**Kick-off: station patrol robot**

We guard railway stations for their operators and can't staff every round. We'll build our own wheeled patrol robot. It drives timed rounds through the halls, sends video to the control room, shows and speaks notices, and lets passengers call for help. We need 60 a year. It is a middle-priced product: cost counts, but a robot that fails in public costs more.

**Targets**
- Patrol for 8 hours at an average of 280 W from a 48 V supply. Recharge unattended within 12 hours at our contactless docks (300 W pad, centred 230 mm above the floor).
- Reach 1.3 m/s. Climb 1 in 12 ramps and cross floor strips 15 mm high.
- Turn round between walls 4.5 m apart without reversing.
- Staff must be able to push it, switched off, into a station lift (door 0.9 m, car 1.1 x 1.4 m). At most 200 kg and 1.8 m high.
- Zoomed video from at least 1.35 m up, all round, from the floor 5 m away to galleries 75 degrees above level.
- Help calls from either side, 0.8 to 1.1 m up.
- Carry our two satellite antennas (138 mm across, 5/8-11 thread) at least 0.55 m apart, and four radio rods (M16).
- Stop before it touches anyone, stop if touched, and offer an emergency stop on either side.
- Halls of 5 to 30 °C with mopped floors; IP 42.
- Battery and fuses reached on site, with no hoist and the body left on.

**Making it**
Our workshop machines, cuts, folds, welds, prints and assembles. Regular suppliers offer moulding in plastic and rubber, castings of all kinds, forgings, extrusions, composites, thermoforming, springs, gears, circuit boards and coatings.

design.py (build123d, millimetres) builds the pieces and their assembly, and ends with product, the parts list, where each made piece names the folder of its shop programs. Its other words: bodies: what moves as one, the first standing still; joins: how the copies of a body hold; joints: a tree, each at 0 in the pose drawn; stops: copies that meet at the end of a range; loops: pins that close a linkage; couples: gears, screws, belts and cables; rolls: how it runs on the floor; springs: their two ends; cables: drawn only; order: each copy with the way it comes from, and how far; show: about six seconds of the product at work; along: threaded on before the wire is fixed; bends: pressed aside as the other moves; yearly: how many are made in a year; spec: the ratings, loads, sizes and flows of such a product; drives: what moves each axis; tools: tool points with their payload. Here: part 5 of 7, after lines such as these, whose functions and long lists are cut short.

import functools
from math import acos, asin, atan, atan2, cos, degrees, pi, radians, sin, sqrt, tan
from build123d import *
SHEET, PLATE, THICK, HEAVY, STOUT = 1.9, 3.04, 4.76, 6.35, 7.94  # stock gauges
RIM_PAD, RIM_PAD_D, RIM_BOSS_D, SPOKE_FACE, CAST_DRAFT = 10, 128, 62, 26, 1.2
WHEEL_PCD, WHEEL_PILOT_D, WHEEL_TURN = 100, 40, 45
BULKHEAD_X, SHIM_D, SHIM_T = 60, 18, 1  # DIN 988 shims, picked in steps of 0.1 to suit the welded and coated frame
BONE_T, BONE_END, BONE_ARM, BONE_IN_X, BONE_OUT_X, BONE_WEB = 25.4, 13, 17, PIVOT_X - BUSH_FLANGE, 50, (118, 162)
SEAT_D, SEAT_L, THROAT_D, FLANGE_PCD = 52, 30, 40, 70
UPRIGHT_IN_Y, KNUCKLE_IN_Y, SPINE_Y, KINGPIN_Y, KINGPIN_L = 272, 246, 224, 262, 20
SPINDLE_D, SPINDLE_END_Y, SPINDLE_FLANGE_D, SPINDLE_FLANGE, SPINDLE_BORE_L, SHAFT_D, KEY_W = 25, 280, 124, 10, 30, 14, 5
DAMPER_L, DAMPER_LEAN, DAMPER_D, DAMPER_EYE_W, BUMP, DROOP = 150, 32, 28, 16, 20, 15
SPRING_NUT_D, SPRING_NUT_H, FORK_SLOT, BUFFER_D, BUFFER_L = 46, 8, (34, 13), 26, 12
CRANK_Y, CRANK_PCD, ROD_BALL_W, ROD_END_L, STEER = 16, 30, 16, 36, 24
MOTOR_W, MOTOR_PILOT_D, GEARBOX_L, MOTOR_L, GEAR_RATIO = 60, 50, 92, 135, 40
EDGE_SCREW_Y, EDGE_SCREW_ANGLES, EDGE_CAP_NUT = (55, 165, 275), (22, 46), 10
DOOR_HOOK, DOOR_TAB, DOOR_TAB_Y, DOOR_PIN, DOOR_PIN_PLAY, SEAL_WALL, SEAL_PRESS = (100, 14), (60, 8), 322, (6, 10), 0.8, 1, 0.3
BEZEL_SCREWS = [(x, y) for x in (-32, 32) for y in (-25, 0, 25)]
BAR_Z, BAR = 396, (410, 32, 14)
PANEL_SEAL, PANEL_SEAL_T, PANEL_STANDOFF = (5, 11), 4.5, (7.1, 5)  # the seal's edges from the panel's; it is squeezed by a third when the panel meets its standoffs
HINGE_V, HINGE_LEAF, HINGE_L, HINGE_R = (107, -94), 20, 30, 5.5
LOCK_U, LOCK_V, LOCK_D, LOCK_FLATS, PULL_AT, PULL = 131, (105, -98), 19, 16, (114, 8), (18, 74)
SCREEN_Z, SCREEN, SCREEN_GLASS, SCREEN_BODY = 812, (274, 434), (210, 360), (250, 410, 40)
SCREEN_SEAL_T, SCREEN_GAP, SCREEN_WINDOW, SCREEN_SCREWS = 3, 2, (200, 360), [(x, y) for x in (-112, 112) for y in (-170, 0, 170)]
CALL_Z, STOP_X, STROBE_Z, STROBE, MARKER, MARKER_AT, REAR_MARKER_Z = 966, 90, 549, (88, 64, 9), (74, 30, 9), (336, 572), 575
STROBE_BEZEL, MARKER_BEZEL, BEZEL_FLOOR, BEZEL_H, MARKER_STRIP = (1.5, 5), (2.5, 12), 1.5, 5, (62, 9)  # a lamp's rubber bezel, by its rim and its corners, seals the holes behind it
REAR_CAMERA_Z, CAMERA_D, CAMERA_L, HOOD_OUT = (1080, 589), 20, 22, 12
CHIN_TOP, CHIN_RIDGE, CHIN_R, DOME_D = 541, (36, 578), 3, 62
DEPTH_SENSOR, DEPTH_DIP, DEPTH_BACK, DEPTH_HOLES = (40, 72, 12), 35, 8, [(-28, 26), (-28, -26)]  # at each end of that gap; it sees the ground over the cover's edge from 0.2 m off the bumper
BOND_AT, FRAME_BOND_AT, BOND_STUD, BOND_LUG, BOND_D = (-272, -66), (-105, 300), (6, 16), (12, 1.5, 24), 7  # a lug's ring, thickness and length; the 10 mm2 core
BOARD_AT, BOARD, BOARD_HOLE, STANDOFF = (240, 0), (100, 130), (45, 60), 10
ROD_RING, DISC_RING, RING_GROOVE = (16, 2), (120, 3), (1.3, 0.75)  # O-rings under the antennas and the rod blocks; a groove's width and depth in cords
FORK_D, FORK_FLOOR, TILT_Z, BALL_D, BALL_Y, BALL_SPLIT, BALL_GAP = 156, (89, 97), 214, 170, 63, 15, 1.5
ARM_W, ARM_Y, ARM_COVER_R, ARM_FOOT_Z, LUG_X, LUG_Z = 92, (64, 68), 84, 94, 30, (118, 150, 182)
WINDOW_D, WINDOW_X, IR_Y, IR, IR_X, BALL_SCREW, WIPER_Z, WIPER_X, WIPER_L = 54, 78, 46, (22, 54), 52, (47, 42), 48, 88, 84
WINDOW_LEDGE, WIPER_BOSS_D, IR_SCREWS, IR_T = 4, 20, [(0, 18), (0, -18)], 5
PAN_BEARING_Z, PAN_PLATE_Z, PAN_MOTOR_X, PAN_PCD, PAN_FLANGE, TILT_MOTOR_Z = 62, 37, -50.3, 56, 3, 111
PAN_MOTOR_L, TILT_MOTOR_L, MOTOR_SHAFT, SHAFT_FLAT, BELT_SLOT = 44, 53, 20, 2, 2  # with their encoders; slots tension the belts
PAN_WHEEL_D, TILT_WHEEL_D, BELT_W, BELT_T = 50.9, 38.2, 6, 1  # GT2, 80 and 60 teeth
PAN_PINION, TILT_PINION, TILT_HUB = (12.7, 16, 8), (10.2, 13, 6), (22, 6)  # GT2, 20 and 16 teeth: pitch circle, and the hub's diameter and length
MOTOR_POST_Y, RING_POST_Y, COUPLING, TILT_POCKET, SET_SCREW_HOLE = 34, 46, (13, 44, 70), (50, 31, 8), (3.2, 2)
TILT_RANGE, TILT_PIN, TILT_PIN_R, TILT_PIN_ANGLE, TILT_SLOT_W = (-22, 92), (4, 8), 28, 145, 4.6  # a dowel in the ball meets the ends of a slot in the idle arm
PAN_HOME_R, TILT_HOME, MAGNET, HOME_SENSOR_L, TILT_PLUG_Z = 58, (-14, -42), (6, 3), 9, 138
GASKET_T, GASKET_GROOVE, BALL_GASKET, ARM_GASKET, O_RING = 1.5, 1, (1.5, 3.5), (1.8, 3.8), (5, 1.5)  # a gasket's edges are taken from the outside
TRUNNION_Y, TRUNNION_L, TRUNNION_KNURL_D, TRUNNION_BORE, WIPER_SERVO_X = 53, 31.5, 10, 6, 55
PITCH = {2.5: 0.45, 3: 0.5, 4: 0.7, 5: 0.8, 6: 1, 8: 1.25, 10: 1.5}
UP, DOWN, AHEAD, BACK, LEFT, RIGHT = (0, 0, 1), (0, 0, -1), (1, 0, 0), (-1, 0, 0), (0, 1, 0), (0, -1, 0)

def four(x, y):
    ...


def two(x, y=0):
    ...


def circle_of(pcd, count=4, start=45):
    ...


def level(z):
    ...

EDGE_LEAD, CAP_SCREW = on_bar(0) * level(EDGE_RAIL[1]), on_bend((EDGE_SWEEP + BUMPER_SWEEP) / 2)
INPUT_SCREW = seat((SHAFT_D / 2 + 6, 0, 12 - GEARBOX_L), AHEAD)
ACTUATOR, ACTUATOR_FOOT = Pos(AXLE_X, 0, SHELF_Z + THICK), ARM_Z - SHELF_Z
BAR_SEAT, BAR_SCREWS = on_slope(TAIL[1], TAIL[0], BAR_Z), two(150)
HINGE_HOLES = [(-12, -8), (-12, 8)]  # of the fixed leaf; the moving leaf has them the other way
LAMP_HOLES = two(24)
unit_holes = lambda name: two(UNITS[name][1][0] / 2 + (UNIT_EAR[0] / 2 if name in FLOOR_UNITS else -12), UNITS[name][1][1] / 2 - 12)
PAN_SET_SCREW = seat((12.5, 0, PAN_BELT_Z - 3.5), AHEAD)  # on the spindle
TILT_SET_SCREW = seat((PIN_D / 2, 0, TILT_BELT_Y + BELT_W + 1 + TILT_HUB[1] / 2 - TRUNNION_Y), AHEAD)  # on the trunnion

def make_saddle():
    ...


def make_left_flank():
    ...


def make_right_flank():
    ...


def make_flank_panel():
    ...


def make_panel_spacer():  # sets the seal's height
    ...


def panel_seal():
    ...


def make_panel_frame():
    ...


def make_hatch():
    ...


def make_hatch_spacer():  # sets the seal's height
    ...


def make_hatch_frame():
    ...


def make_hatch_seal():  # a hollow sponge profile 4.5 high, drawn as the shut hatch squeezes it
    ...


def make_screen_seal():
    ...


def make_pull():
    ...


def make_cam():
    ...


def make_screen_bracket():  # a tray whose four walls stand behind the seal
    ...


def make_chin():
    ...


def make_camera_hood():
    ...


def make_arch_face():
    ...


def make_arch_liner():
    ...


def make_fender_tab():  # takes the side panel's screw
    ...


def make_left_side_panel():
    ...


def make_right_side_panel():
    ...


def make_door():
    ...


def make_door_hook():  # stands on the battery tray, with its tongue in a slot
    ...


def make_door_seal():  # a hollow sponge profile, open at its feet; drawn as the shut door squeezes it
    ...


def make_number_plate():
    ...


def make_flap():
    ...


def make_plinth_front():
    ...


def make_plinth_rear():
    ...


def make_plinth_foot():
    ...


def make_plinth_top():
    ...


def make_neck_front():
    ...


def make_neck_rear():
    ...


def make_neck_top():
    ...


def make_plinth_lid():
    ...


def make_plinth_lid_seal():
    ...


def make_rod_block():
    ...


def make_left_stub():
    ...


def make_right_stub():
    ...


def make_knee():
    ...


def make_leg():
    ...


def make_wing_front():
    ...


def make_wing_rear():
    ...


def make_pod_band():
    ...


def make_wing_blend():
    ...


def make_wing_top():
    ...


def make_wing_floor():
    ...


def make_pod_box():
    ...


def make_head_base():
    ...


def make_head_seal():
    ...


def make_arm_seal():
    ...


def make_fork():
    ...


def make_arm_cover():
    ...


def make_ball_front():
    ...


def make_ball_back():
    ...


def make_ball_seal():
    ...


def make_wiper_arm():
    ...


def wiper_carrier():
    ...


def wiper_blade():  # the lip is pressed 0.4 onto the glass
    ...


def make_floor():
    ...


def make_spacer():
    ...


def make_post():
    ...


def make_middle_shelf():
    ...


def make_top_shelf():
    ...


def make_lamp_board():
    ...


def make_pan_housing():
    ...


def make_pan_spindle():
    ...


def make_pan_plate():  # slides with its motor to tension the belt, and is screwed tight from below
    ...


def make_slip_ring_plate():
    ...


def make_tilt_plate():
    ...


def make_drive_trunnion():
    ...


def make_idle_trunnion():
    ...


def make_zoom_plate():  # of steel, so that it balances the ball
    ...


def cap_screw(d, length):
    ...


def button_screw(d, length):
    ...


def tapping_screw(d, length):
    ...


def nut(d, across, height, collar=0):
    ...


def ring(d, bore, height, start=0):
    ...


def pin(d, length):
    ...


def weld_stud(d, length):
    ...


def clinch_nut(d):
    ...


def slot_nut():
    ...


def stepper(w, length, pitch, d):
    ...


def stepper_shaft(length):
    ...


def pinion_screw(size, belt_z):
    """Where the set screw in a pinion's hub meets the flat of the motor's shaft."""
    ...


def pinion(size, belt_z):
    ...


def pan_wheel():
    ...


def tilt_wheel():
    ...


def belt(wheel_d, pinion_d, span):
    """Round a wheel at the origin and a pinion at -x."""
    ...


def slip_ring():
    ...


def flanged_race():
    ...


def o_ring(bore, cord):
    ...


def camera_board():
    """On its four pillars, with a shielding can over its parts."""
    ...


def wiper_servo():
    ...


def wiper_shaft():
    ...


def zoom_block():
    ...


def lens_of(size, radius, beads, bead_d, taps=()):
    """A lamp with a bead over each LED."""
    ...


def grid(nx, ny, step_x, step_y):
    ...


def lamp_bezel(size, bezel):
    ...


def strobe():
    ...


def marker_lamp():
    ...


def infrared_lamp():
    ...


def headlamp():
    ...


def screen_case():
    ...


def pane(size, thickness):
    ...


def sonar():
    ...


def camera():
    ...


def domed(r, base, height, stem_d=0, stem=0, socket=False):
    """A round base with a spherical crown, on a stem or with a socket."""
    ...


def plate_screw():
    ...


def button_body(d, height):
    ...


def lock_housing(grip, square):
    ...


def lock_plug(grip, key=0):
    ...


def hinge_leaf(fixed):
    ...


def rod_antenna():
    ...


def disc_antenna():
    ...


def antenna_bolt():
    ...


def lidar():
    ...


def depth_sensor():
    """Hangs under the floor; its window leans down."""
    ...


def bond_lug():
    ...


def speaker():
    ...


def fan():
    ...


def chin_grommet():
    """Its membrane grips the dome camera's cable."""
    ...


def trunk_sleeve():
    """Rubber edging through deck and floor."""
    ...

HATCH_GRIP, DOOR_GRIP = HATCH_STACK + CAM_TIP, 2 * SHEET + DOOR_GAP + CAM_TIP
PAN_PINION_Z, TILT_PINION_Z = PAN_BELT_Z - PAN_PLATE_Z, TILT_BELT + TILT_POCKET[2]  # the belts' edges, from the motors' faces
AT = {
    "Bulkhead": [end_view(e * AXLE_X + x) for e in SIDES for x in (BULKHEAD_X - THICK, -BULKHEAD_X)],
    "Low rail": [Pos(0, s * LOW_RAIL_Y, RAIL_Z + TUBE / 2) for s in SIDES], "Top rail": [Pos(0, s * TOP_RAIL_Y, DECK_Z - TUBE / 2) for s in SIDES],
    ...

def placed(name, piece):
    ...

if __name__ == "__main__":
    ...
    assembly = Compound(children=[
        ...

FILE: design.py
        *placed("Arch face", make_arch_face()),  # Arch face
        *placed("Arch liner", make_arch_liner()),  # Arch liner
        *placed("Fender tab", make_fender_tab()),  # Fender tab
        *placed("Tab nut", clinch_nut(4)),  # Tab nut
        *placed("Number plate nut", clinch_nut(4)),  # Number plate nut
        *placed("Nose nut", clinch_nut(3)),  # Nose nut
        *placed("Left side panel", make_left_side_panel()),  # Left side panel
        *placed("Right side panel", make_right_side_panel()),  # Right side panel
        *placed("Ledge screw", button_screw(4, 8)),  # Ledge screw
        *placed("Side panel screw", button_screw(4, 8)),  # Side panel screw
        *placed("Door", make_door()),  # Door
        *placed("Door hook", make_door_hook()),  # Door hook
        *placed("Door pin", weld_stud(*DOOR_PIN)),  # Door pin
        *placed("Door seal", make_door_seal()),  # Door seal
        *placed("Door lock", lock_housing(DOOR_GRIP, False)),  # Door lock
        *placed("Door lock plug", lock_plug(DOOR_GRIP, 9)),  # Door lock plug
        *placed("Door lock nut", nut(LOCK_D, 22, 4)),  # Door lock nut
        *placed("Door cam", make_cam()),  # Door cam
        *placed("Door cam washer", ring(12, 4.3, 1)),  # Door cam washer
        *placed("Door cam screw", button_screw(4, 8)),  # Door cam screw
        *placed("Hatch lock", lock_housing(HATCH_GRIP, True)),  # Hatch lock
        *placed("Hatch lock plug", lock_plug(HATCH_GRIP)),  # Hatch lock plug
        *placed("Hatch lock nut", nut(LOCK_D, 22, 4)),  # Hatch lock nut
        *placed("Hatch cam", make_cam()),  # Hatch cam
        *placed("Hatch cam washer", ring(12, 4.3, 1)),  # Hatch cam washer
        *placed("Hatch cam screw", button_screw(4, 8)),  # Hatch cam screw
        *placed("Stop button", button_body(38, 10)),  # Stop button
        *placed("Stop cap", ring(26.6, 0, 14, 2)),  # Stop cap
        *placed("Stop button nut", nut(22, 26, 4)),  # Stop button nut
        *placed("Call button", button_body(26, 3)),  # Call button
        *placed("Call cap", ring(18.2, 0, 1.5, 2)),  # Call cap
        *placed("Call button nut", nut(22, 26, 4)),  # Call button nut
        *placed("Number plate", make_number_plate()),  # Number plate
        *placed("Number plate screw", plate_screw()),  # Number plate screw
        *placed("Flap", make_flap()),  # Flap
        *placed("Flap screw", button_screw(3, 8)),  # Flap screw
        *placed("Charging coil", pane((72, 88), 12)),  # Charging coil
        *placed("Headlamp", headlamp()),  # Headlamp
        *placed("Headlamp lens", lens_of((54, 50, 4), 5, grid(3, 2, 15, 20), 13)),  # Headlamp lens
        *placed("Headlamp screw", button_screw(3, 10)),  # Headlamp screw
        *placed("Bezel screw", button_screw(3, 6)),  # Bezel screw
        *placed("Tail light", lens_of(BAR, 15, grid(10, 1, 36, 0), 12, BAR_SCREWS)),  # Tail light
        *placed("Tail light screw", button_screw(4, 8)),  # Tail light screw
        *placed("Spacer", make_spacer()),  # Spacer
        *placed("Trunk sleeve", trunk_sleeve()),  # Trunk sleeve
        *placed("Floor", make_floor()),  # Floor
        *placed("Floor bolt", cap_screw(6, 50)),  # Floor bolt
        *placed("Floor nut", clinch_nut(6)),  # Floor nut
        *placed("Floor stud", ring(BOND_STUD[0], 0, BOND_STUD[1])),  # Floor stud
        *placed("Frame stud", weld_stud(*BOND_STUD)),  # Frame stud
        *placed("Bond lug", bond_lug()),  # Bond lug
        *placed("Bond nut", nut(6, 10, 5.2, 1.8)),  # Bond nut
        *placed("Lidar", lidar()),  # Lidar
        *placed("Lidar screw", button_screw(4, 8)),  # Lidar screw
        *placed("Depth sensor", depth_sensor()),  # Depth sensor
        *placed("Depth sensor screw", button_screw(4, 8)),  # Depth sensor screw
        *placed("Fan", fan()),  # Fan
        *placed("Fan screw", button_screw(4, 30)),  # Fan screw
        *placed("Lamp board", make_lamp_board()),  # Lamp board
        *placed("Standoff", ring(4.2, 3, STANDOFF)),  # Standoff
        *placed("Board screw", button_screw(3, 8)),  # Board screw
        *placed("Post", make_post()),  # Post
        *placed("Post foot screw", cap_screw(8, 20)),  # Post foot screw
        *placed("Post top screw", cap_screw(8, 20)),  # Post top screw
        *placed("Middle shelf", make_middle_shelf()),  # Middle shelf
        *placed("Shelf screw", cap_screw(5, 10)),  # Shelf screw
        *placed("Slot nut", slot_nut()),  # Slot nut
        *placed("Top shelf", make_top_shelf()),  # Top shelf
        *placed("Saddle", make_saddle()),  # Saddle
        *placed("Left flank", make_left_flank()),  # Left flank
        *placed("Right flank", make_right_flank()),  # Right flank
        *placed("Flank panel", make_flank_panel()),  # Flank panel
        *placed("Panel spacer", make_panel_spacer()),  # Panel spacer
        *placed("Panel frame", make_panel_frame()),  # Panel frame
        *placed("Panel seal", panel_seal()),  # Panel seal
        *placed("Hatch", make_hatch()),  # Hatch
        *placed("Hatch spacer", make_hatch_spacer()),  # Hatch spacer
        *placed("Hatch frame", make_hatch_frame()),  # Hatch frame
        *placed("Hatch seal", make_hatch_seal()),  # Hatch seal
        *placed("Screen seal", make_screen_seal()),  # Screen seal
        *placed("Foot screw", cap_screw(6, 10)),  # Foot screw
        *placed("Panel screw", button_screw(4, 8)),  # Panel screw
        *placed("Panel standoff", ring(PANEL_STANDOFF[0], 4, PANEL_STANDOFF[1])),  # Panel standoff
        *placed("Pull", make_pull()),  # Pull
        *placed("Hinge", hinge_leaf(True)),  # Hinge
        *placed("Hinge leaf", hinge_leaf(False)),  # Hinge leaf
        *placed("Hinge screw", button_screw(4, 12)),  # Hinge screw
        *placed("Leaf screw", button_screw(4, 6)),  # Leaf screw
        *placed("Screen", screen_case()),  # Screen
        *placed("Screen glass", pane(SCREEN_GLASS, 2)),  # Screen glass
        *placed("Screen bracket", make_screen_bracket()),  # Screen bracket
        *placed("Screen screw", button_screw(4, 10)),  # Screen screw
        *placed("Sonar", sonar()),  # Sonar
        *placed("Sonar nut", nut(22, 26, 4)),  # Sonar nut
        *placed("Sonar face", pin(14, 2)),  # Sonar face
        *placed("Strobe bezel", lamp_bezel(STROBE, STROBE_BEZEL)),  # Strobe bezel
        *placed("Marker bezel", lamp_bezel(MARKER, MARKER_BEZEL)),  # Marker bezel
        *placed("Blue strobe", strobe()),  # Blue strobe
        *placed("Red strobe", strobe()),  # Red strobe
        *placed("Marker lamp", marker_lamp()),  # Marker lamp
        *placed("Lamp screw", button_screw(4, 8)),  # Lamp screw
        *placed("Chin grommet", chin_grommet()),  # Chin grommet
        *placed("Chin", make_chin()),  # Chin
        *placed("Chin screw", tapping_screw(4.2, 13)),  # Chin screw
        *placed("Dome camera", domed(DOME_D / 2, 5, 24, 22, 10)),  # Dome camera
        *placed("Camera hood", make_camera_hood()),  # Camera hood
        *placed("Rear camera", camera()),  # Rear camera
        *placed("Neck camera", camera()),  # Neck camera
        *placed("Neck camera nut", nut(CAMERA_D, 23, 3)),  # Neck camera nut
        *placed("Pod camera", camera()),  # Pod camera
        *placed("Pod camera nut", nut(CAMERA_D, 23, 3)),  # Pod camera nut
        *placed("Plinth foot", make_plinth_foot()),  # Plinth foot
        *placed("Plinth front", make_plinth_front()),  # Plinth front
        *placed("Plinth rear", make_plinth_rear()),  # Plinth rear
        *placed("Plinth top", make_plinth_top()),  # Plinth top
        *placed("Neck front", make_neck_front()),  # Neck front
        *placed("Neck rear", make_neck_rear()),  # Neck rear
        *placed("Neck top", make_neck_top()),  # Neck top
        *placed("Neck nut", clinch_nut(3)),  # Neck nut
        *placed("Neck screw", button_screw(3, 6)),  # Neck screw
        *placed("Plinth nut", clinch_nut(5)),  # Plinth nut
        *placed("Plinth lid nut", clinch_nut(3)),  # Plinth lid nut
        *placed("Rod block", make_rod_block()),  # Rod block
        *placed("Rod block seal", o_ring(*ROD_RING)),  # Rod block seal
        *placed("Plinth screw", cap_screw(5, 10)),  # Plinth screw
        *placed("Plinth lid seal", make_plinth_lid_seal()),  # Plinth lid seal
        *placed("Plinth lid", make_plinth_lid()),  # Plinth lid
        *placed("Plinth lid screw", button_screw(3, 8)),  # Plinth lid screw
        *placed("Speaker", speaker()),  # Speaker
        *placed("Speaker stud", weld_stud(4, 10)),  # Speaker stud
        *placed("Speaker nut", nut(4, 7, 3.2)),  # Speaker nut
        *placed("Rod antenna", rod_antenna()),  # Rod antenna
        *placed("Rod antenna seal", o_ring(*ROD_RING)),  # Rod antenna seal
        *placed("Rod antenna nut", nut(16, 19, 3)),  # Rod antenna nut
        *placed("Left stub", make_left_stub()),  # Left stub
        *placed("Right stub", make_right_stub()),  # Right stub
        *placed("Knee", make_knee()),  # Knee
        *placed("Leg", make_leg()),  # Leg
        *placed("Wing floor", make_wing_floor()),  # Wing floor
        *placed("Wing front", make_wing_front()),  # Wing front
        *placed("Wing rear", make_wing_rear()),  # Wing rear
        *placed("Pod band", make_pod_band()),  # Pod band
        *placed("Wing blend", make_wing_blend()),  # Wing blend
        *placed("Wing top", make_wing_top()),  # Wing top
        *placed("Pod box", make_pod_box()),  # Pod box
        *placed("Pod vent", ring(12, 0, 0.3)),  # Pod vent
        *placed("Pod screw", cap_screw(4, 12)),  # Pod screw
        *placed("Pod nut", clinch_nut(4)),  # Pod nut
        *placed("Disc antenna", disc_antenna()),  # Disc antenna
        *placed("Disc antenna seal", o_ring(*DISC_RING)),  # Disc antenna seal
        *placed("Disc antenna bolt", antenna_bolt()),  # Disc antenna bolt
        *placed("Head seal", make_head_seal()),  # Head seal
        *placed("Head base", make_head_base()),  # Head base
        *placed("Head washer", ring(10, 5.3, 1)),  # Head washer
        *placed("Head screw", cap_screw(5, 25)),  # Head screw
        *placed("Pan housing", make_pan_housing()),  # Pan housing
        *placed("Pan housing screw", tapping_screw(2.9, 9.5)),  # Pan housing screw
        *placed("Pan bearing inner", ring(28.8, 25, 7)),  # Pan bearing inner
        *placed("Pan bearing outer", ring(37, 28.9, 7)),  # Pan bearing outer
        *placed("Pan spindle", make_pan_spindle()),  # Pan spindle
        *placed("Pan spindle screw", tapping_screw(2.9, 9.5)),  # Pan spindle screw
        *placed("Pan wheel", pan_wheel()),  # Pan wheel
        *placed("Pan wheel screw", pin(3, 8)),  # Pan wheel screw
        *placed("Pan belt", belt(PAN_WHEEL_D, PAN_PINION[0], -PAN_MOTOR_X)),  # Pan belt
        *placed("Pan motor", stepper(35, PAN_MOTOR_L, 26, 3)),  # Pan motor
        *placed("Pan rotor", stepper_shaft(PAN_MOTOR_L)),  # Pan rotor
        *placed("Pan pinion", pinion(PAN_PINION, PAN_PINION_Z)),  # Pan pinion
        *placed("Pan pinion screw", pin(3, 5)),  # Pan pinion screw
        *placed("Pan motor screw", button_screw(3, 6)),  # Pan motor screw
        *placed("Pan plate", make_pan_plate()),  # Pan plate
        *placed("Pan plate screw", tapping_screw(3.5, 13)),  # Pan plate screw
        *placed("Slip ring plate", make_slip_ring_plate()),  # Slip ring plate
        *placed("Slip ring plate screw", tapping_screw(3.5, 13)),  # Slip ring plate screw
        *placed("Slip ring", slip_ring()),  # Slip ring
        *placed("Slip ring rotor", pin(10, 25.9)),  # Slip ring rotor
        *placed("Slip ring coupling", ring(COUPLING[0], 9.5, COUPLING[2] - COUPLING[1])),  # Slip ring coupling
        *placed("Slip ring screw", button_screw(3, 6)),  # Slip ring screw
        *placed("Home sensor", pin(MAGNET[0], HOME_SENSOR_L)),  # Home sensor
        *placed("Home magnet", ring(MAGNET[0], 0, MAGNET[1])),  # Home magnet
        *placed("Fork", make_fork()),  # Fork
        *placed("Arm seal", make_arm_seal()),  # Arm seal
        *placed("Arm cover", make_arm_cover()),  # Arm cover
        *placed("Arm cover screw", tapping_screw(2.2, 9.5)),  # Arm cover screw
        *placed("Tilt bearing inner", ring(14.9, 12, 5)),  # Tilt bearing inner

        *placed("Tilt bearing outer", flanged_race()),  # Tilt bearing outer
        *placed("Drive trunnion", make_drive_trunnion()),  # Drive trunnion
        *placed("Idle trunnion", make_idle_trunnion()),  # Idle trunnion
        *placed("Tilt stop pin", ring(TILT_PIN[0], 0, TILT_PIN[1])),  # Tilt stop pin
        *placed("Tilt motor", stepper(28, TILT_MOTOR_L, 23, 2.5)),  # Tilt motor
        *placed("Tilt rotor", stepper_shaft(TILT_MOTOR_L)),  # Tilt rotor
        *placed("Tilt plug", pane((18, 12), 6)),  # Tilt plug
        *placed("Tilt pinion", pinion(TILT_PINION, TILT_PINION_Z)),  # Tilt pinion
        *placed("Tilt pinion screw", pin(3, 4)),  # Tilt pinion screw
        *placed("Tilt plate", make_tilt_plate()),  # Tilt plate
        *placed("Tilt motor screw", cap_screw(2.5, 5)),  # Tilt motor screw
        *placed("Tilt plate screw", tapping_screw(2.2, 6.5)),  # Tilt plate screw
        *placed("Tilt wheel", tilt_wheel()),  # Tilt wheel
        *placed("Tilt set screw", pin(3, 6)),  # Tilt set screw
        *placed("Tilt belt", belt(TILT_WHEEL_D, TILT_PINION[0], TILT_Z - TILT_MOTOR_Z)),  # Tilt belt
        *placed("Ball back", make_ball_back()),  # Ball back
        *placed("Ball front", make_ball_front()),  # Ball front
        *placed("Ball seal", make_ball_seal()),  # Ball seal
        *placed("Ball screw", cap_screw(3, 16)),  # Ball screw
        *placed("Zoom plate", make_zoom_plate()),  # Zoom plate
        *placed("Zoom plate screw", cap_screw(3, 16)),  # Zoom plate screw
        *placed("Zoom camera", zoom_block()),  # Zoom camera
        *placed("Zoom camera screw", button_screw(3, 10)),  # Zoom camera screw
        *placed("Camera board", camera_board()),  # Camera board
        *placed("Camera board screw", button_screw(3, 12)),  # Camera board screw
        *placed("Window", pin(WINDOW_D, 3)),  # Window
        *placed("Infrared lamp", infrared_lamp()),  # Infrared lamp
        *placed("Infrared lamp screw", button_screw(3, 6)),  # Infrared lamp screw
        *placed("Light sensor", pin(6, 8)),  # Light sensor
        *placed("Wiper servo", wiper_servo()),  # Wiper servo
        *placed("Wiper shaft", wiper_shaft()),  # Wiper shaft
        *placed("Wiper seal", o_ring(*O_RING)),  # Wiper seal
        *placed("Wiper arm", make_wiper_arm()),  # Wiper arm
        *placed("Wiper carrier", wiper_carrier()),  # Wiper carrier
        *placed("Wiper blade", wiper_blade()),  # Wiper blade
        *placed("Wiper screw", cap_screw(2.5, 6)),  # Wiper screw
    ])


# ---- The product
WHITE = "#ecebe6 paint"


def made(folder, material, finish, **more):
    return {"folder": folder, "material": material, "finish": finish, **more}


def bought(name, finish=None, grams=None, **more):
    return {key: value for key, value in {"bought": name, "finish": finish, "grams": grams, **more}.items() if value}


def thread(is_male, d, start, end, pitch=None):
    return {"male": is_male, "d": d, "pitch": pitch or PITCH[d], "from": start, "to": end}


def male(d, start, end, pitch=None):
    return [thread(True, d, (0, 0, start), (0, 0, end), pitch)]


def female(points, d, start, end, pitch=None):
    return [thread(False, d, (*p, start), (*p, end), pitch) for p in points]


def radial(screw, start, end, d=3):
    """A cross screw's thread, between two distances from its seat."""
    return [thread(False, d, *(tuple((screw * level(z)).position) for z in (start, end)))]


PIECES = {
    "Bulkhead": made("bulkhead", "mild steel S235", "black paint"),
    "Low rail": made("low_rail", "mild steel S235", "black paint"),
    "Top rail": made("top_rail", "mild steel S235", "black paint"),
    "Steering shelf": made("steering_shelf", "mild steel S235", "black paint"),
    "Battery tray": made("battery_tray", "mild steel S235", "black paint"),
    "Brace": made("brace", "mild steel S235", "black paint"),
    "Tray nut": bought("CLINCH M6"),
    "Rivet nut": bought("flush rivet nut M6", "zinc steel", 4, threads=female([(0, 0)], 6, 0, -14)),
    "Lower wishbone": made("wishbone", "aluminium 6061-T6", "black anodised aluminium"),
    "Upper wishbone": made("wishbone", "aluminium 6061-T6", "black anodised aluminium"),
    "Wishbone bush": bought("flanged plain bush 12 x 14 x 12", "dark grey plastic", 1, material="acetal (POM)"),
    "Upright bush": bought("flanged plain bush 12 x 14 x 12", "dark grey plastic", 1, material="acetal (POM)"),
    "Kingpin bush": bought("flanged plain bush 12 x 14 x 12", "dark grey plastic", 1, material="acetal (POM)"),
    "Pivot shim": bought("shim rings DIN 988 12 x 18, picked to fit from 0.5 to 1.5", "steel", 1.1, material="spring steel"),
    "Inner pin": bought("shoulder screw ISO 7379 12 x 120, M10", "blackened steel", 130, threads=male(10, -2 * BULKHEAD_X, -2 * BULKHEAD_X - 16)),
    "Outer pin": bought("shoulder screw ISO 7379 12 x 100, M10", "blackened steel", 112, threads=male(10, -2 * BONE_OUT_X, -2 * BONE_OUT_X - 16)),
    "Kingpin": bought("shoulder screw ISO 7379 12 x 20, M10, with locking patch", "blackened steel", 42, threads=male(10, -KINGPIN_L, -KINGPIN_L - 16)),
    "Thrust ring": bought("hardened support ring DIN 988 10 x 16 x 1.2", "steel", 1.2, material="spring steel"),
    "Inner pin nut": bought("ISO7040 M10"),
    "Outer pin nut": bought("ISO7040 M10"),
    "Damper body": bought("oil damper, 150 between eyes, threaded body, with bump rubber", "blackened steel", 220, threads=male(DAMPER_D, 24, 60, 1.5)),
    "Damper rod": bought("oil damper, 150 between eyes, threaded body, with bump rubber", "chrome", 130),
    "Bump rubber": bought("oil damper, 150 between eyes, threaded body, with bump rubber", "black rubber", 5, material="rubber NR"),
    "Spring": made("spring", "spring steel", "red paint"),
    "Spring nut": made("spring_nut", "aluminium 6061-T6", "aluminium", threads=female([(0, 0)], DAMPER_D, 0, SPRING_NUT_H, 1.5)),
    "Damper spacer": made("damper_spacer", "acetal (POM)", "black plastic"),
    "Carrier": made("carrier", "aluminium 6061-T6", "black anodised aluminium"),
    "Knuckle": made("knuckle", "aluminium 6061-T6", "black anodised aluminium"),
    "Upright": made("upright", "aluminium 6061-T6", "black anodised aluminium"),
    "Wheel bearing inner": bought("BEARING 6205"),
    "Wheel bearing outer": bought("BEARING 6205"),
    "Retainer": made("retainer", "mild steel S235", "zinc steel"),
    "Retainer screw": bought("ISO7380 M5x12"),
    "Spindle": made("spindle", "steel C45", "blackened steel", threads=female(circle_of(WHEEL_PCD, start=WHEEL_TURN + 45), 10, 0, -SPINDLE_FLANGE)),
    "Circlip": bought("circlip DIN 471 25 x 1.2", "blackened steel", 2, material="spring steel", flexible=True),
    "Rim": made("rim", "aluminium A356", "aluminium", inside="black paint"),
    "Tyre": bought("tubeless tyre 100/70-9, 1.5 bar", "black rubber", 2800, material="rubber NR"),
    "Valve": bought("snap-in tyre valve PVR70, bent 90 degrees, for an 11.5 hole", "black rubber", 14, material="rubber EPDM"),
    "Hub cap": made("hub_cap", "aluminium 6061-T6", "chrome"),
    "Wheel bolt": bought("wheel bolt M10 x 20, 10.9, with serrated flange and domed head", "chrome", 36, threads=male(10, 0, -RIM_PAD - SPINDLE_FLANGE)),
    "Gearbox": bought("planetary gearbox 60 mm, 40:1, 40 N m rated, 80 N m peak", "aluminium", 800, threads=female(circle_of(FLANGE_PCD), 5, -GEARBOX_L, 12 - GEARBOX_L) + female(circle_of(FLANGE_PCD), 5, 0, -12)),
    "Gearbox output": bought("planetary gearbox 60 mm, 40:1, 40 N m rated, 80 N m peak", "steel", 350),
    "Gearbox input": bought("planetary gearbox 60 mm, 40:1, 40 N m rated, 80 N m peak", "steel", 100, threads=[thread(False, 5, tuple((INPUT_SCREW * level(2)).position), tuple((INPUT_SCREW * level(-6)).position))]),
    "Drive motor": bought("servo motor 48 V 400 W 3000 rpm with 24 V brake and 1024 line encoder", "black paint", 1450),
    "Drive rotor": bought("servo motor 48 V 400 W 3000 rpm with 24 V brake and 1024 line encoder", "steel", 400),
    "Gearbox screw": bought("ISO4762 M5x55"),
    "Motor screw": bought("ISO4762 M5x16"),
    "Input screw": bought("ISO4026 M5x6"),
    "Steering arm": made("steering_arm", "mild steel S235", "zinc steel"),
    "Steering arm screw": bought("ISO4762 M5x12"),
    "Crank": made("crank", "mild steel S235", "zinc steel"),
    "Crank screw": bought("ISO4762 M6x14"),
    "Steering actuator": bought("steering actuator 48 V 150 W, 50:1, 30 N m, with driver and absolute encoder", "black paint", 1400, threads=female(circle_of(FLANGE_PCD), 5, 0, 12)),
    "Actuator output": bought("steering actuator 48 V 150 W, 50:1, 30 N m, with driver and absolute encoder", "steel", 300, threads=female(circle_of(CRANK_PCD), 6, ACTUATOR_FOOT, ACTUATOR_FOOT + 12)),
    "Actuator screw": bought("ISO4762 M5x14"),
    "Rod end": bought("rod end M8, wide ball", "zinc steel", 35, threads=[thread(False, 8, (0, ROD_END_L, 0), (0, ROD_END_L - 17, 0))]),
    "Rod ball": bought("rod end M8, wide ball", "steel", 10),
    "Tie rod": made("tie_rod", "steel C45", "zinc steel"),
    "Tie rod nut": bought("ISO4035 M8"),
    "Ball bolt": bought("ISO4762 M8x35"),
    "Ball nut": bought("ISO7040 M8"),
    "Bumper plate": made("bumper_plate", "structural steel S355", "black paint"),
    "Bumper bar": made("bumper_bar", "structural steel S355", "black paint"),
    "Edge rail": bought("C-rail 35 x 8 for safety edges, supplied cut, bent and drilled", "black anodised aluminium", 235, material="aluminium 6063-T6"),
    "Edge rail screw": bought("ISO7380 M4x8"),
    "Safety edge": bought("pressure-sensitive safety edge 36 x 30 with clip foot, 8.2 kohm", "black rubber", 700, material="rubber EPDM"),
    "Edge cap": bought("end cap for a safety edge 36 x 30, with moulded-in M4 nut", "black rubber", 35, material="rubber EPDM", threads=radial(CAP_SCREW, 0, EDGE_CAP_NUT, 4)),
    "Edge cap screw": bought("ISO7380 M4x16", "blackened steel"),
    "Bumper bolt": bought("ISO7380 M6x20"),
    "End shelf": made("end_shelf", "aluminium 5052-H32", "aluminium"),
    "End shelf bolt": bought("ISO7380 M6x16"),
    "Service panel": made("service_panel", "aluminium 5052-H32", "aluminium"),
    "Service panel screw": bought("ISO7380 M4x10"),
    "Reset button": bought("lit push button 22 mm, 24 V", "stainless steel", 35, threads=male(22, 0, -14, 1)),
    "Reset cap": bought("lit push button 22 mm, 24 V", "blue plastic", 4),
    "Reset button nut": bought("lock nut M22 x 1", "black plastic", 3, threads=female([(0, 0)], 22, 0, 4, 1)),
    "Push switch": bought("key switch 22 mm, two contacts 24 V", "chrome", 60, threads=male(22, 0, -14, 1)),
    "Charge socket": bought("charging socket 22 mm, 60 V 20 A, touch-proof", "black plastic", 40, threads=male(22, 0, -14, 1)),
    "Control nut": bought("lock nut M22 x 1", "black plastic", 3, threads=female([(0, 0)], 22, 0, 4, 1)),
    "Servo driver": bought("two-axis servo driver 48 V, 2 x 15 A, 35 A peak, CAN, with 24 V logic, quick stop, safe torque off and speed outputs", "black paint", 850),
    "Contactor": bought("contactor 48 V 100 A, coil 24 V, with mirror contact", "black plastic", 400),
    "Second contactor": bought("contactor 48 V 100 A with mirror contact, coil 24 V", "black plastic", 400),
    "Precharge resistor": bought("aluminium-housed resistor 47 ohm 50 W", "aluminium", 40),
    "Tilt switch": bought("two-channel tilt switch 24 V, acts on 3.5 degrees that last 2 s", "black plastic", 80),
    "Safety relay": bought("programmable two-channel safety relay 24 V with edge, field and tilt inputs, field switching, speed and ramp monitor and six 2 A outputs", "yellow plastic", 500),
    "Main breaker": bought("main switch and fuse block 48 V 63 A, with minus bar", "grey plastic", 450, threads=female(unit_holes("Main breaker"), 4, 0, 9)),
    "Drive fuses": bought("fuse block 58 V, 40 A and 7.5 A", "grey plastic", 160, threads=female(unit_holes("Drive fuses"), 4, 0, 9)),
    "Fuse block 24 V": bought("blade fuse block 32 V, 5, 5, 3, 3 and 2 A, with minus bar", "black plastic", 120, threads=female(unit_holes("Fuse block 24 V"), 4, 0, 9)),
    "Fuse block 12 V": bought("blade fuse block 32 V, 10, 3, 3, 2 and 1 A, with minus bar", "black plastic", 120, threads=female(unit_holes("Fuse block 12 V"), 4, 0, 9)),
    "Charger": bought("wireless charging receiver 56.8 V 5 A with CAN", "aluminium", 1300, threads=female(unit_holes("Charger"), 4, 0, 9)),
    "Converter 24 V": bought("DC converter 48 V to 24 V 15 A, common minus", "aluminium", 700),
    "Converter 12 V": bought("DC converter 48 V to 12 V 15 A, common minus, with remote switch", "aluminium", 700),
    "Computer": bought("fanless vehicle computer 24 V 60 W with two CAN ports and video recorder", "dark grey paint", 3200, threads=female(unit_holes("Computer"), 4, 0, 9)),
    "Network switch": bought("network switch 24 V, 14 ports, 60 W of power over Ethernet", "black paint", 600, threads=female(unit_holes("Network switch"), 4, 0, 9)),
    "Router": bought("5G and Wi-Fi router 12 V 10 W", "black paint", 400, threads=female(unit_holes("Router"), 4, 0, 9)),
    "Inertial unit": bought("inertial unit with two-antenna satellite receiver 12 V 3 W", "red paint", 150, threads=female(unit_holes("Inertial unit"), 4, 0, 9)),
    "Amplifier": bought("audio amplifier 12 V 20 W", "aluminium", 200, threads=female(unit_holes("Amplifier"), 4, 0, 9)),
    "Head controller": bought("pan and tilt controller 24 V 2 A with two stepper drivers, two home inputs and a fused outlet", "aluminium", 200, threads=female(unit_holes("Head controller"), 4, 0, 9)),
    "Fuse unit screw": bought("ISO7380 M4x10"),
    "Charger screw": bought("ISO7380 M4x12"),
    "Floor unit screw": bought("ISO7380 M4x8"),
    "Floor unit nut": bought("CLINCH M4"),
    "Computer screw": bought("ISO7380 M4x10"),
    "Top unit screw": bought("ISO7380 M4x10"),
    "Battery": bought("LiFePO4 battery pack 48 V 50 Ah with handles, protection board with charge counter and isolated CAN, thermistor and 80 A fuse", "black paint", 25000),
    "Battery bolt": bought("ISO4762 M6x12"),
    "Deck": made("deck", "aluminium 5052-H32", "black paint"),
    "Deck bolt": bought("ISO7380 M6x16"),
    "Deck nut": bought("CLINCH M6"),
    "Nose": made("nose", "aluminium 5052-H32", WHITE),
    "Tail": made("tail", "aluminium 5052-H32", WHITE),
    "Front left corner": made("front_left_corner", "aluminium 5052-H32", WHITE),
    "Front right corner": made("front_right_corner", "aluminium 5052-H32", WHITE),
    "Rear left corner": made("rear_left_corner", "aluminium 5052-H32", WHITE),
    "Rear right corner": made("rear_right_corner", "aluminium 5052-H32", WHITE),
    "Left-hand fender": made("left_hand_fender", "aluminium 5052-H32", WHITE),
    "Right-hand fender": made("right_hand_fender", "aluminium 5052-H32", WHITE),
    "Left-hand arch": made("left_hand_arch", "aluminium 5052-H32", WHITE),
    "Right-hand arch": made("right_hand_arch", "aluminium 5052-H32", WHITE),
    "Arch face": made("arch_face", "aluminium 5052-H32", WHITE),
    "Arch liner": made("arch_liner", "aluminium 5052-H32", WHITE),
    "Fender tab": made("fender_tab", "aluminium 5052-H32", WHITE),
    "Tab nut": bought("CLINCH M4"),
    "Number plate nut": bought("CLINCH M4"),
    "Nose nut": bought("CLINCH M3"),
    "Left side panel": made("left_side_panel", "aluminium 5052-H32", WHITE),
    "Right side panel": made("right_side_panel", "aluminium 5052-H32", WHITE),
    "Ledge screw": bought("ISO7380 M4x8"),
    "Side panel screw": bought("ISO7380 M4x8", "stainless steel"),
    "Door": made("door", "aluminium 5052-H32", WHITE),
    "Door hook": made("door_hook", "aluminium 5052-H32", WHITE),
    "Door pin": bought("weld pin ISO 13918 6 x 10", "aluminium", 0.8, material="aluminium 5052-H32"),
    "Door seal": bought("self-adhesive hollow sponge seal 18 x 6, closing force 40 N/m, cut to length", "black rubber", 18, material="foam", flexible=True),
    "Door lock": bought("quarter-turn cam lock 19 mm, round head", "chrome", 25, threads=male(LOCK_D, 0, 0.2 - DOOR_GRIP, 1)),
    "Door lock plug": bought("quarter-turn cam lock 19 mm, round head", "chrome", 15, threads=female([(0, 0)], 4, -DOOR_GRIP - PLATE, 9 - PLATE - DOOR_GRIP)),
    "Door lock nut": bought("lock nut M19 x 1", "zinc steel", 4, threads=female([(0, 0)], LOCK_D, 0, 4, 1)),
    "Door cam": made("cam", "stainless steel 304", "stainless steel"),
    "Door cam washer": bought("large washer ISO 7093, 4.3 x 12 x 1", "zinc steel", 0.8),
    "Door cam screw": bought("ISO7380 M4x8"),
    "Hatch lock": bought("quarter-turn cam lock 19 mm, square head", "chrome", 25, threads=male(LOCK_D, 0, 0.2 - HATCH_GRIP, 1)),
    "Hatch lock plug": bought("quarter-turn cam lock 19 mm, square head", "blackened steel", 15, threads=female([(0, 0)], 4, -HATCH_GRIP - PLATE, 9 - PLATE - HATCH_GRIP)),
    "Hatch lock nut": bought("lock nut M19 x 1", "zinc steel", 4, threads=female([(0, 0)], LOCK_D, 0, 4, 1)),
    "Hatch cam": made("cam", "stainless steel 304", "stainless steel"),
    "Hatch cam washer": bought("large washer ISO 7093, 4.3 x 12 x 1", "zinc steel", 0.8),
    "Hatch cam screw": bought("ISO7380 M4x8"),
    "Stop button": bought("emergency stop button 22 mm, two break contacts 24 V", "black plastic", 35, threads=male(22, 0, -14, 1)),
    "Stop cap": bought("emergency stop button 22 mm, two break contacts 24 V", "red plastic", 4),
    "Stop button nut": bought("lock nut M22 x 1", "black plastic", 3, threads=female([(0, 0)], 22, 0, 4, 1)),
    "Call button": bought("lit push button 22 mm, 12 V", "stainless steel", 35, threads=male(22, 0, -14, 1)),
    "Call cap": bought("lit push button 22 mm, 12 V", "green plastic", 4),
    "Call button nut": bought("lock nut M22 x 1", "black plastic", 3, threads=female([(0, 0)], 22, 0, 4, 1)),
    "Number plate": made("number_plate", "aluminium 5052-H32", "white paint"),
    "Number plate screw": bought("number plate screw M4 x 8 with domed head 18 mm", "chrome", 10, threads=male(4, 0, -8)),
    "Flap": made("flap", "PA12", WHITE),
    "Flap screw": bought("ISO7380 M3x8", "stainless steel"),
    "Charging coil": bought("wireless charging coil 300 W, potted", "black plastic", 350),
    "Headlamp": bought("flush LED lamp 12 V 18 W", "black paint", 320, threads=female(BEZEL_SCREWS, 3, 10, 3)),
    "Headlamp lens": bought("flush LED lamp 12 V 18 W", "#b9bcc2 plastic", 20),
    "Headlamp screw": bought("ISO7380 M3x10", "stainless steel"),
    "Bezel screw": bought("ISO7380 M3x6", "stainless steel"),
    "Tail light": bought("red LED light bar 12 V 4 W", "#d0140c plastic", 160, threads=female(BAR_SCREWS, 4, 0, 7)),
    "Tail light screw": bought("ISO7380 M4x8"),
    "Spacer": made("spacer", "aluminium 6061-T6", "black anodised aluminium"),
    "Trunk sleeve": bought("oval cable grommet 150 x 56", "black rubber", 130, material="rubber EPDM"),
    "Floor": made("floor", "aluminium 5052-H32", "black paint"),
    "Floor bolt": bought("ISO4762 M6x50"),
    "Floor nut": bought("CLINCH M6"),
    "Floor stud": bought("STUD M6x16"),
    "Frame stud": bought("weld stud ISO 13918 M6 x 16", "copper", 3.5, material="mild steel S235", threads=male(BOND_STUD[0], 1, BOND_STUD[1])),
    "Bond lug": bought("tinned copper ring terminal M6, 10 mm2", "zinc steel", 5),
    "Bond nut": bought("ISO7040 M6"),
    "Lidar": bought("safety laser scanner 270 degrees, 25 m, 3 W over Ethernet, with switched fields to 5 m and two field outputs", "black plastic", 170, threads=female(two(22), 4, 0, -7)),
    "Lidar screw": bought("ISO7380 M4x8"),
    "Depth sensor": bought("time-of-flight depth sensor 24 V 4 W, 120 x 90 degrees, 4 m, with switched fields for obstacles and drops, and two field outputs", "black plastic", 60, threads=female(DEPTH_HOLES, 4, 0, -7)),
    "Depth sensor screw": bought("ISO7380 M4x8"),
    "Fan": bought("fan 80 mm 12 V 2 W with finger guard", "black plastic", 80),
    "Fan screw": bought("ISO7380 M4x30"),
    "Lamp board": made("lamp_board", "FR4", "green"),
    "Standoff": bought("STANDOFF M3x10"),
    "Board screw": bought("ISO7380 M3x8"),
    "Post": made("post", "aluminium 6063-T6", "aluminium"),
    "Post foot screw": bought("ISO4762 M8x20"),
    "Post top screw": bought("ISO4762 M8x20"),
    "Middle shelf": made("middle_shelf", "aluminium 5052-H32", "aluminium"),
    "Shelf screw": bought("ISO4762 M5x10"),
    "Slot nut": bought("slot nut M5 for 8 mm slots", "zinc steel", 9, threads=female([(0, 0)], 5, 0, -5.9)),
    "Top shelf": made("top_shelf", "aluminium 5052-H32", "aluminium"),
    "Saddle": made("saddle", "aluminium 5052-H32", WHITE),
    "Left flank": made("left_flank", "aluminium 5052-H32", WHITE),
    "Right flank": made("right_flank", "aluminium 5052-H32", WHITE),
    "Flank panel": made("flank_panel", "aluminium 5052-H32", WHITE),
    "Panel spacer": made("panel_spacer", "aluminium 5052-H32", WHITE),
    "Panel frame": made("panel_frame", "aluminium 5052-H32", WHITE),
    "Panel seal": bought("self-adhesive soft EPDM foam tape 6 x 4.5, closing force 60 N/m, cut to length", "black rubber", 5, material="foam"),
    "Hatch": made("hatch", "aluminium 5052-H32", WHITE),
    "Hatch spacer": made("hatch_spacer", "aluminium 5052-H32", WHITE),
    "Hatch frame": made("hatch_frame", "aluminium 5052-H32", WHITE),
    "Hatch seal": bought("self-adhesive hollow sponge seal 11 x 4.5, closing force 40 N/m, cut to length", "black rubber", 20, material="foam", flexible=True),
    "Screen seal": made("screen_seal", "foam", "black rubber"),
    "Foot screw": bought("ISO4762 M6x10"),
    "Panel screw": bought("ISO7380 M4x8", "#ecebe6 paint"),
    "Panel standoff": bought("STANDOFF M4x5"),
    "Pull": made("pull", "PA12", "#9fa8ad paint"),
    "Hinge": bought("butt hinge 40 x 30, fixed from behind", "zinc steel", 18, threads=female(HINGE_HOLES, 4, 0, HINGE_R)),
    "Hinge leaf": bought("butt hinge 40 x 30, fixed from behind", "zinc steel", 18, threads=female([(-x, y) for x, y in HINGE_HOLES], 4, 0, HINGE_R)),
    "Hinge screw": bought("ISO7380 M4x12"),
    "Leaf screw": bought("ISO7380 M4x6"),
    "Screen": bought("open-frame monitor 15.6 inch 12 V 25 W", "black plastic", 3200, threads=female(SCREEN_SCREWS, 4, -SCREEN_BODY[2], 9 - SCREEN_BODY[2])),
    "Screen glass": bought("open-frame monitor 15.6 inch 12 V 25 W", "#1d2858 plastic", 380),
    "Screen bracket": made("screen_bracket", "aluminium 5052-H32", "aluminium"),
    "Screen screw": bought("ISO7380 M4x10"),
    "Sonar": bought("ultrasonic sensor 22 mm, 12 V, addressed over RS-485", "black plastic", 12, threads=male(22, 0, -14, 1)),
    "Sonar nut": bought("lock nut M22 x 1", "black plastic", 3, threads=female([(0, 0)], 22, 0, 4, 1)),
    "Sonar face": bought("ultrasonic sensor 22 mm, 12 V, addressed over RS-485", "aluminium", 1),
    "Strobe bezel": bought("rubber mounting bezel for a strobe 88 x 64", "black rubber", 13, material="rubber EPDM"),
    "Marker bezel": bought("rubber mounting bezel for a marker 74 x 30", "black rubber", 6, material="rubber EPDM"),
    "Blue strobe": bought("blue LED strobe 12 V 5 W", "#1a35b0 plastic", 60, threads=female(LAMP_HOLES, 4, 0, 7)),
    "Red strobe": bought("red LED strobe 12 V 5 W", "#a01420 plastic", 60, threads=female(LAMP_HOLES, 4, 0, 7)),
    "Marker lamp": bought("LED marker lamp 12 V 1 W", "#c4d8f5 plastic", 20, threads=female(LAMP_HOLES, 4, 0, 7)),
    "Lamp screw": bought("ISO7380 M4x8"),
    "Chin grommet": bought("membrane grommet for a 16 hole and a 3 mm cable, IP 67", "black rubber", 1, material="rubber EPDM"),
    "Chin": made("chin", "PA12", WHITE),
    "Chin screw": bought("TAPPING 4.2x13"),
    "Dome camera": bought("dome camera with microphone, 3 W over Ethernet", "black plastic", 90),
    "Camera hood": made("camera_hood", "PA12", WHITE),
    "Rear camera": bought("flush camera 20 mm, 1 W over Ethernet", "black plastic", 20),
    "Neck camera": bought("flush camera M20 x 1, 1 W over Ethernet", "black plastic", 20, threads=male(CAMERA_D, 0, -14, 1)),
    "Neck camera nut": bought("lock nut M20 x 1", "black plastic", 2, threads=female([(0, 0)], CAMERA_D, 0, 3, 1)),
    "Pod camera": bought("flush camera M20 x 1, 1 W over Ethernet", "black plastic", 20, threads=male(CAMERA_D, 0, -14, 1)),
    "Pod camera nut": bought("lock nut M20 x 1", "black plastic", 2, threads=female([(0, 0)], CAMERA_D, 0, 3, 1)),
    "Plinth foot": made("plinth_foot", "aluminium 5052-H32", WHITE),
    "Plinth front": made("plinth_front", "aluminium 5052-H32", WHITE),
    "Plinth rear": made("plinth_rear", "aluminium 5052-H32", WHITE),
    "Plinth top": made("plinth_top", "aluminium 5052-H32", WHITE),
    "Neck front": made("neck_front", "aluminium 5052-H32", WHITE),
    "Neck rear": made("neck_rear", "aluminium 5052-H32", WHITE),
    "Neck top": made("neck_top", "aluminium 5052-H32", WHITE),
    "Neck nut": bought("CLINCH M3"),
    "Neck screw": bought("ISO7380 M3x6", "stainless steel"),
    "Plinth nut": bought("CLINCH M5"),
    "Plinth lid nut": bought("CLINCH M3"),
    "Rod block": made("rod_block", "PA12", WHITE),
    "Rod block seal": bought("ORING 16x2"),
    "Plinth screw": bought("ISO4762 M5x10"),
    "Plinth lid seal": made("plinth_lid_seal", "foam", "black rubber"),
    "Plinth lid": made("plinth_lid", "aluminium 5052-H32", WHITE),
    "Plinth lid screw": bought("ISO7380 M3x8", "#ecebe6 paint"),
    "Speaker": bought("waterproof loudspeaker 102 mm 4 ohm 15 W", "black paint", 380),
    "Speaker stud": bought("weld stud ISO 13918 M4 x 10", "aluminium", 0.35, material="aluminium 5052-H32", threads=male(4, 1, 10)),
    "Speaker nut": bought("ISO4032 M4"),
    "Rod antenna": bought("glass-fibre rod antenna with bulkhead socket", "#59636e plastic", 110, threads=male(16, 0, -28, 1)),
    "Rod antenna seal": bought("ORING 16x2"),
    "Rod antenna nut": bought("lock nut M16 x 1", "brass", 3, threads=female([(0, 0)], 16, 0, 3, 1)),
    "Left stub": made("left_stub", "aluminium 6063-T6", WHITE),
    "Right stub": made("right_stub", "aluminium 6063-T6", WHITE),
    "Knee": made("knee", "aluminium 6063-T6", WHITE),
    "Leg": made("leg", "aluminium 6063-T6", WHITE),
    "Wing floor": made("wing_floor", "aluminium 5052-H32", WHITE),
    "Wing front": made("wing_front", "aluminium 5052-H32", WHITE),
    "Wing rear": made("wing_rear", "aluminium 5052-H32", WHITE),
    "Pod band": made("pod_band", "aluminium 5052-H32", WHITE),
    "Wing blend": made("wing_blend", "aluminium 5052-H32", WHITE),
    "Wing top": made("wing_top", "aluminium 5052-H32", WHITE),
    "Pod box": made("pod_box", "PA12", WHITE),
    "Pod vent": bought("self-adhesive vent membrane 12 mm, IP 67", "black plastic", 0.1),
    "Pod screw": bought("ISO4762 M4x12"),
    "Pod nut": bought("CLINCH M4"),
    "Disc antenna": bought("satellite antenna 138 mm, 5/8-11 socket", "white plastic", 400, threads=female([(0, 0)], 15.875, 0, 20, 2.309)),
    "Disc antenna seal": bought("ORING 120x3"),
    "Disc antenna bolt": bought("hexagon bolt 5/8-11 x 3/4", "stainless steel", 65, threads=male(15.875, 0, -19, 2.309)),
    "Head seal": made("head_seal", "foam", "black rubber"),
    "Head base": made("head_base", "PA12", WHITE),
    "Head washer": bought("NYLON M5"),
    "Head screw": bought("ISO4762 M5x25"),
    "Pan housing": made("pan_housing", "aluminium 6061-T6", "aluminium"),
    "Pan housing screw": bought("TAPPING 2.9x9.5"),
    "Pan bearing inner": bought("BEARING 6805"),
    "Pan bearing outer": bought("BEARING 6805"),
    "Pan spindle": made("pan_spindle", "aluminium 6061-T6", "aluminium"),
    "Pan spindle screw": bought("TAPPING 2.9x9.5"),
    "Pan wheel": bought("GT2 pulley, 80 teeth, bore 25", "aluminium", 45, threads=radial(PAN_SET_SCREW, 5.5, 0)),
    "Pan wheel screw": bought("ISO4026 M3x8"),
    "Pan belt": bought("GT2 toothed belt 6 x 208", "black rubber", 2, material="rubber CR"),
    "Pan motor": bought("stepper motor NEMA 14, 24 V 1 A, 0.18 N m, with encoder", "black paint", 190, threads=female(four(13, 13), 3, 0, -5)),
    "Pan rotor": bought("stepper motor NEMA 14, 24 V 1 A, 0.18 N m, with encoder", "steel", 8),
    "Pan pinion": bought("GT2 pulley, 20 teeth, bore 5, 16 long", "aluminium", 6, threads=radial(pinion_screw(PAN_PINION, PAN_PINION_Z), 6, 0.5)),
    "Pan pinion screw": bought("ISO4026 M3x5"),
    "Pan motor screw": bought("ISO7380 M3x6"),
    "Pan plate": made("pan_plate", "aluminium 5052-H32", "aluminium"),
    "Pan plate screw": bought("TAPPING 3.5x13"),
    "Slip ring plate": made("slip_ring_plate", "aluminium 5052-H32", "aluminium"),
    "Slip ring plate screw": bought("TAPPING 3.5x13"),
    "Slip ring": bought("capsule slip ring, 24 ways, 24 V 2 A, four of them for Ethernet", "black plastic", 25),
    "Slip ring rotor": bought("capsule slip ring, 24 ways, 24 V 2 A, four of them for Ethernet", "black plastic", 5),
    "Slip ring coupling": bought("silicone tube 9.5 x 13, cut to 26", "white rubber", 2, material="silicone"),
    "Slip ring screw": bought("ISO7380 M3x6"),
    "Home sensor": bought("Hall switch 6 mm, 5 to 24 V", "black plastic", 2),
    "Home magnet": bought("MAGNET 6x3"),
    "Fork": made("fork", "PA12", WHITE),
    "Arm seal": made("arm_seal", "foam", "black rubber"),
    "Arm cover": made("arm_cover", "PA12", WHITE),
    "Arm cover screw": bought("TAPPING 2.2x9.5", "blackened steel"),
    "Tilt bearing inner": bought("sealed flanged ball bearing F6801, 12 x 21 x 5", "steel", 2),
    "Tilt bearing outer": bought("sealed flanged ball bearing F6801, 12 x 21 x 5", "steel", 5),
    "Drive trunnion": made("drive_trunnion", "stainless steel 303", "stainless steel"),
    "Idle trunnion": made("idle_trunnion", "stainless steel 303", "stainless steel"),
    "Tilt stop pin": bought("ISO2338 4x8"),
    "Tilt motor": bought("stepper motor NEMA 11, 24 V 0.7 A, 0.095 N m, with encoder and rear lead", "black paint", 160, threads=female(four(11.5, 11.5), 2.5, 0, -5)),
    "Tilt rotor": bought("stepper motor NEMA 11, 24 V 0.7 A, 0.095 N m, with encoder and rear lead", "steel", 10),
    "Tilt plug": bought("keyed in-line plug and socket, 10 ways, with adhesive base", "white plastic", 2),
    "Tilt pinion": bought("GT2 pulley, 16 teeth, bore 5, 14 long", "aluminium", 4, threads=radial(pinion_screw(TILT_PINION, TILT_PINION_Z), 4.5, 0.5)),
    "Tilt pinion screw": bought("ISO4026 M3x4"),
    "Tilt plate": made("tilt_plate", "aluminium 5052-H32", "aluminium"),
    "Tilt motor screw": bought("ISO4762 M2.5x5"),
    "Tilt plate screw": bought("TAPPING 2.2x6.5"),
    "Tilt wheel": bought("GT2 pulley, 60 teeth, bore 12, 14.5 long", "aluminium", 26, threads=radial(level(TRUNNION_Y - ARM_Y[1]) * TILT_SET_SCREW, 5, 0)),
    "Tilt set screw": bought("ISO4026 M3x6"),
    "Tilt belt": bought("GT2 toothed belt 6 x 284", "black rubber", 3, material="rubber CR"),
    "Ball back": made("ball_back", "aluminium A356", WHITE),
    "Ball front": made("ball_front", "aluminium A356", WHITE),
    "Ball seal": made("ball_seal", "foam", "black rubber"),
    "Ball screw": bought("ISO4762 M3x16", "blackened steel"),
    "Zoom plate": made("zoom_plate", "mild steel S235", "zinc steel"),
    "Zoom plate screw": bought("ISO4762 M3x16"),
    "Zoom camera": bought("30 x zoom camera block 12 V 5 W", "black plastic", 380, threads=female(two(15, 15), 3, 0, 6)),
    "Zoom camera screw": bought("ISO7380 M3x10"),
    "Camera board": bought("camera board 24 V 3 W with video encoder, 12 V 2 A converter, lamp and servo drivers", "green", 45),
    "Camera board screw": bought("ISO7380 M3x12"),
    "Window": bought("coated glass disc 54 x 3", "#15151a plastic", 17, material="glass"),
    "Infrared lamp": bought("infrared LED lamp 12 V 3 W on an aluminium base", "#2a2e33 plastic", 12, threads=female(IR_SCREWS, 3, 0, IR_T - 0.5)),
    "Infrared lamp screw": bought("ISO7380 M3x6"),
    "Light sensor": bought("light sensor 6 mm", "black plastic", 1),
    "Wiper servo": bought("micro servo 12 V, 0.25 N m", "black plastic", 22),
    "Wiper shaft": bought("micro servo 12 V, 0.25 N m", "stainless steel", 6, threads=female([(0, 0)], 2.5, WIPER_X - WIPER_SERVO_X + SHEET, WIPER_X - WIPER_SERVO_X - 6)),
    "Wiper seal": bought("ORING 5x1.5"),
    "Wiper arm": made("wiper_arm", "stainless steel 304", "stainless steel"),
    "Wiper carrier": bought("wiper blade 56 mm in its carrier", "aluminium", 2.5),
    "Wiper blade": bought("wiper blade 56 mm in its carrier", "black rubber", 0.2, material="rubber EPDM"),
    "Wiper screw": bought("ISO4762 M2.5x6")}


def of(names, k=0, groups=1):
    """The copies of the named pieces; with groups, only the k-th share of each."""
    return [f"{name}-{i + 1}" for name in names.split(", ") for i in range(len(AT[name]) * k // groups, len(AT[name]) * (k + 1) // groups)]


def joined(how, first, second):
    """Joins the copies of the first list, in equal shares, to those of the second."""
    first, second = (of(c) if isinstance(c, str) else c for c in (first, second))
    return [[copy, second[i * len(second) // len(first)], how] for i, copy in enumerate(first)]


def point(place, *p):
    return [round(v, 3) for v in (place * Pos(*p)).position]


def way(place, *v):
    return [round(c, 5) for c in (place * Pos(*v)).position - place.position]


def hinge(name, on, moves, place, axis=UP, **more):
    return {"name": name, "type": "hinge", "on": on, "moves": moves, "at": point(place, 0, 0, 0), "axis": way(place, *axis), **more}


CORNER_NAMES = ["front left", "front right", "rear left", "rear right"]
BODIES, JOINTS, LOOPS, STOPS_MET, SPRINGS, COUPLES, DRIVES = {"frame": []}, [], [], [], [], [], []
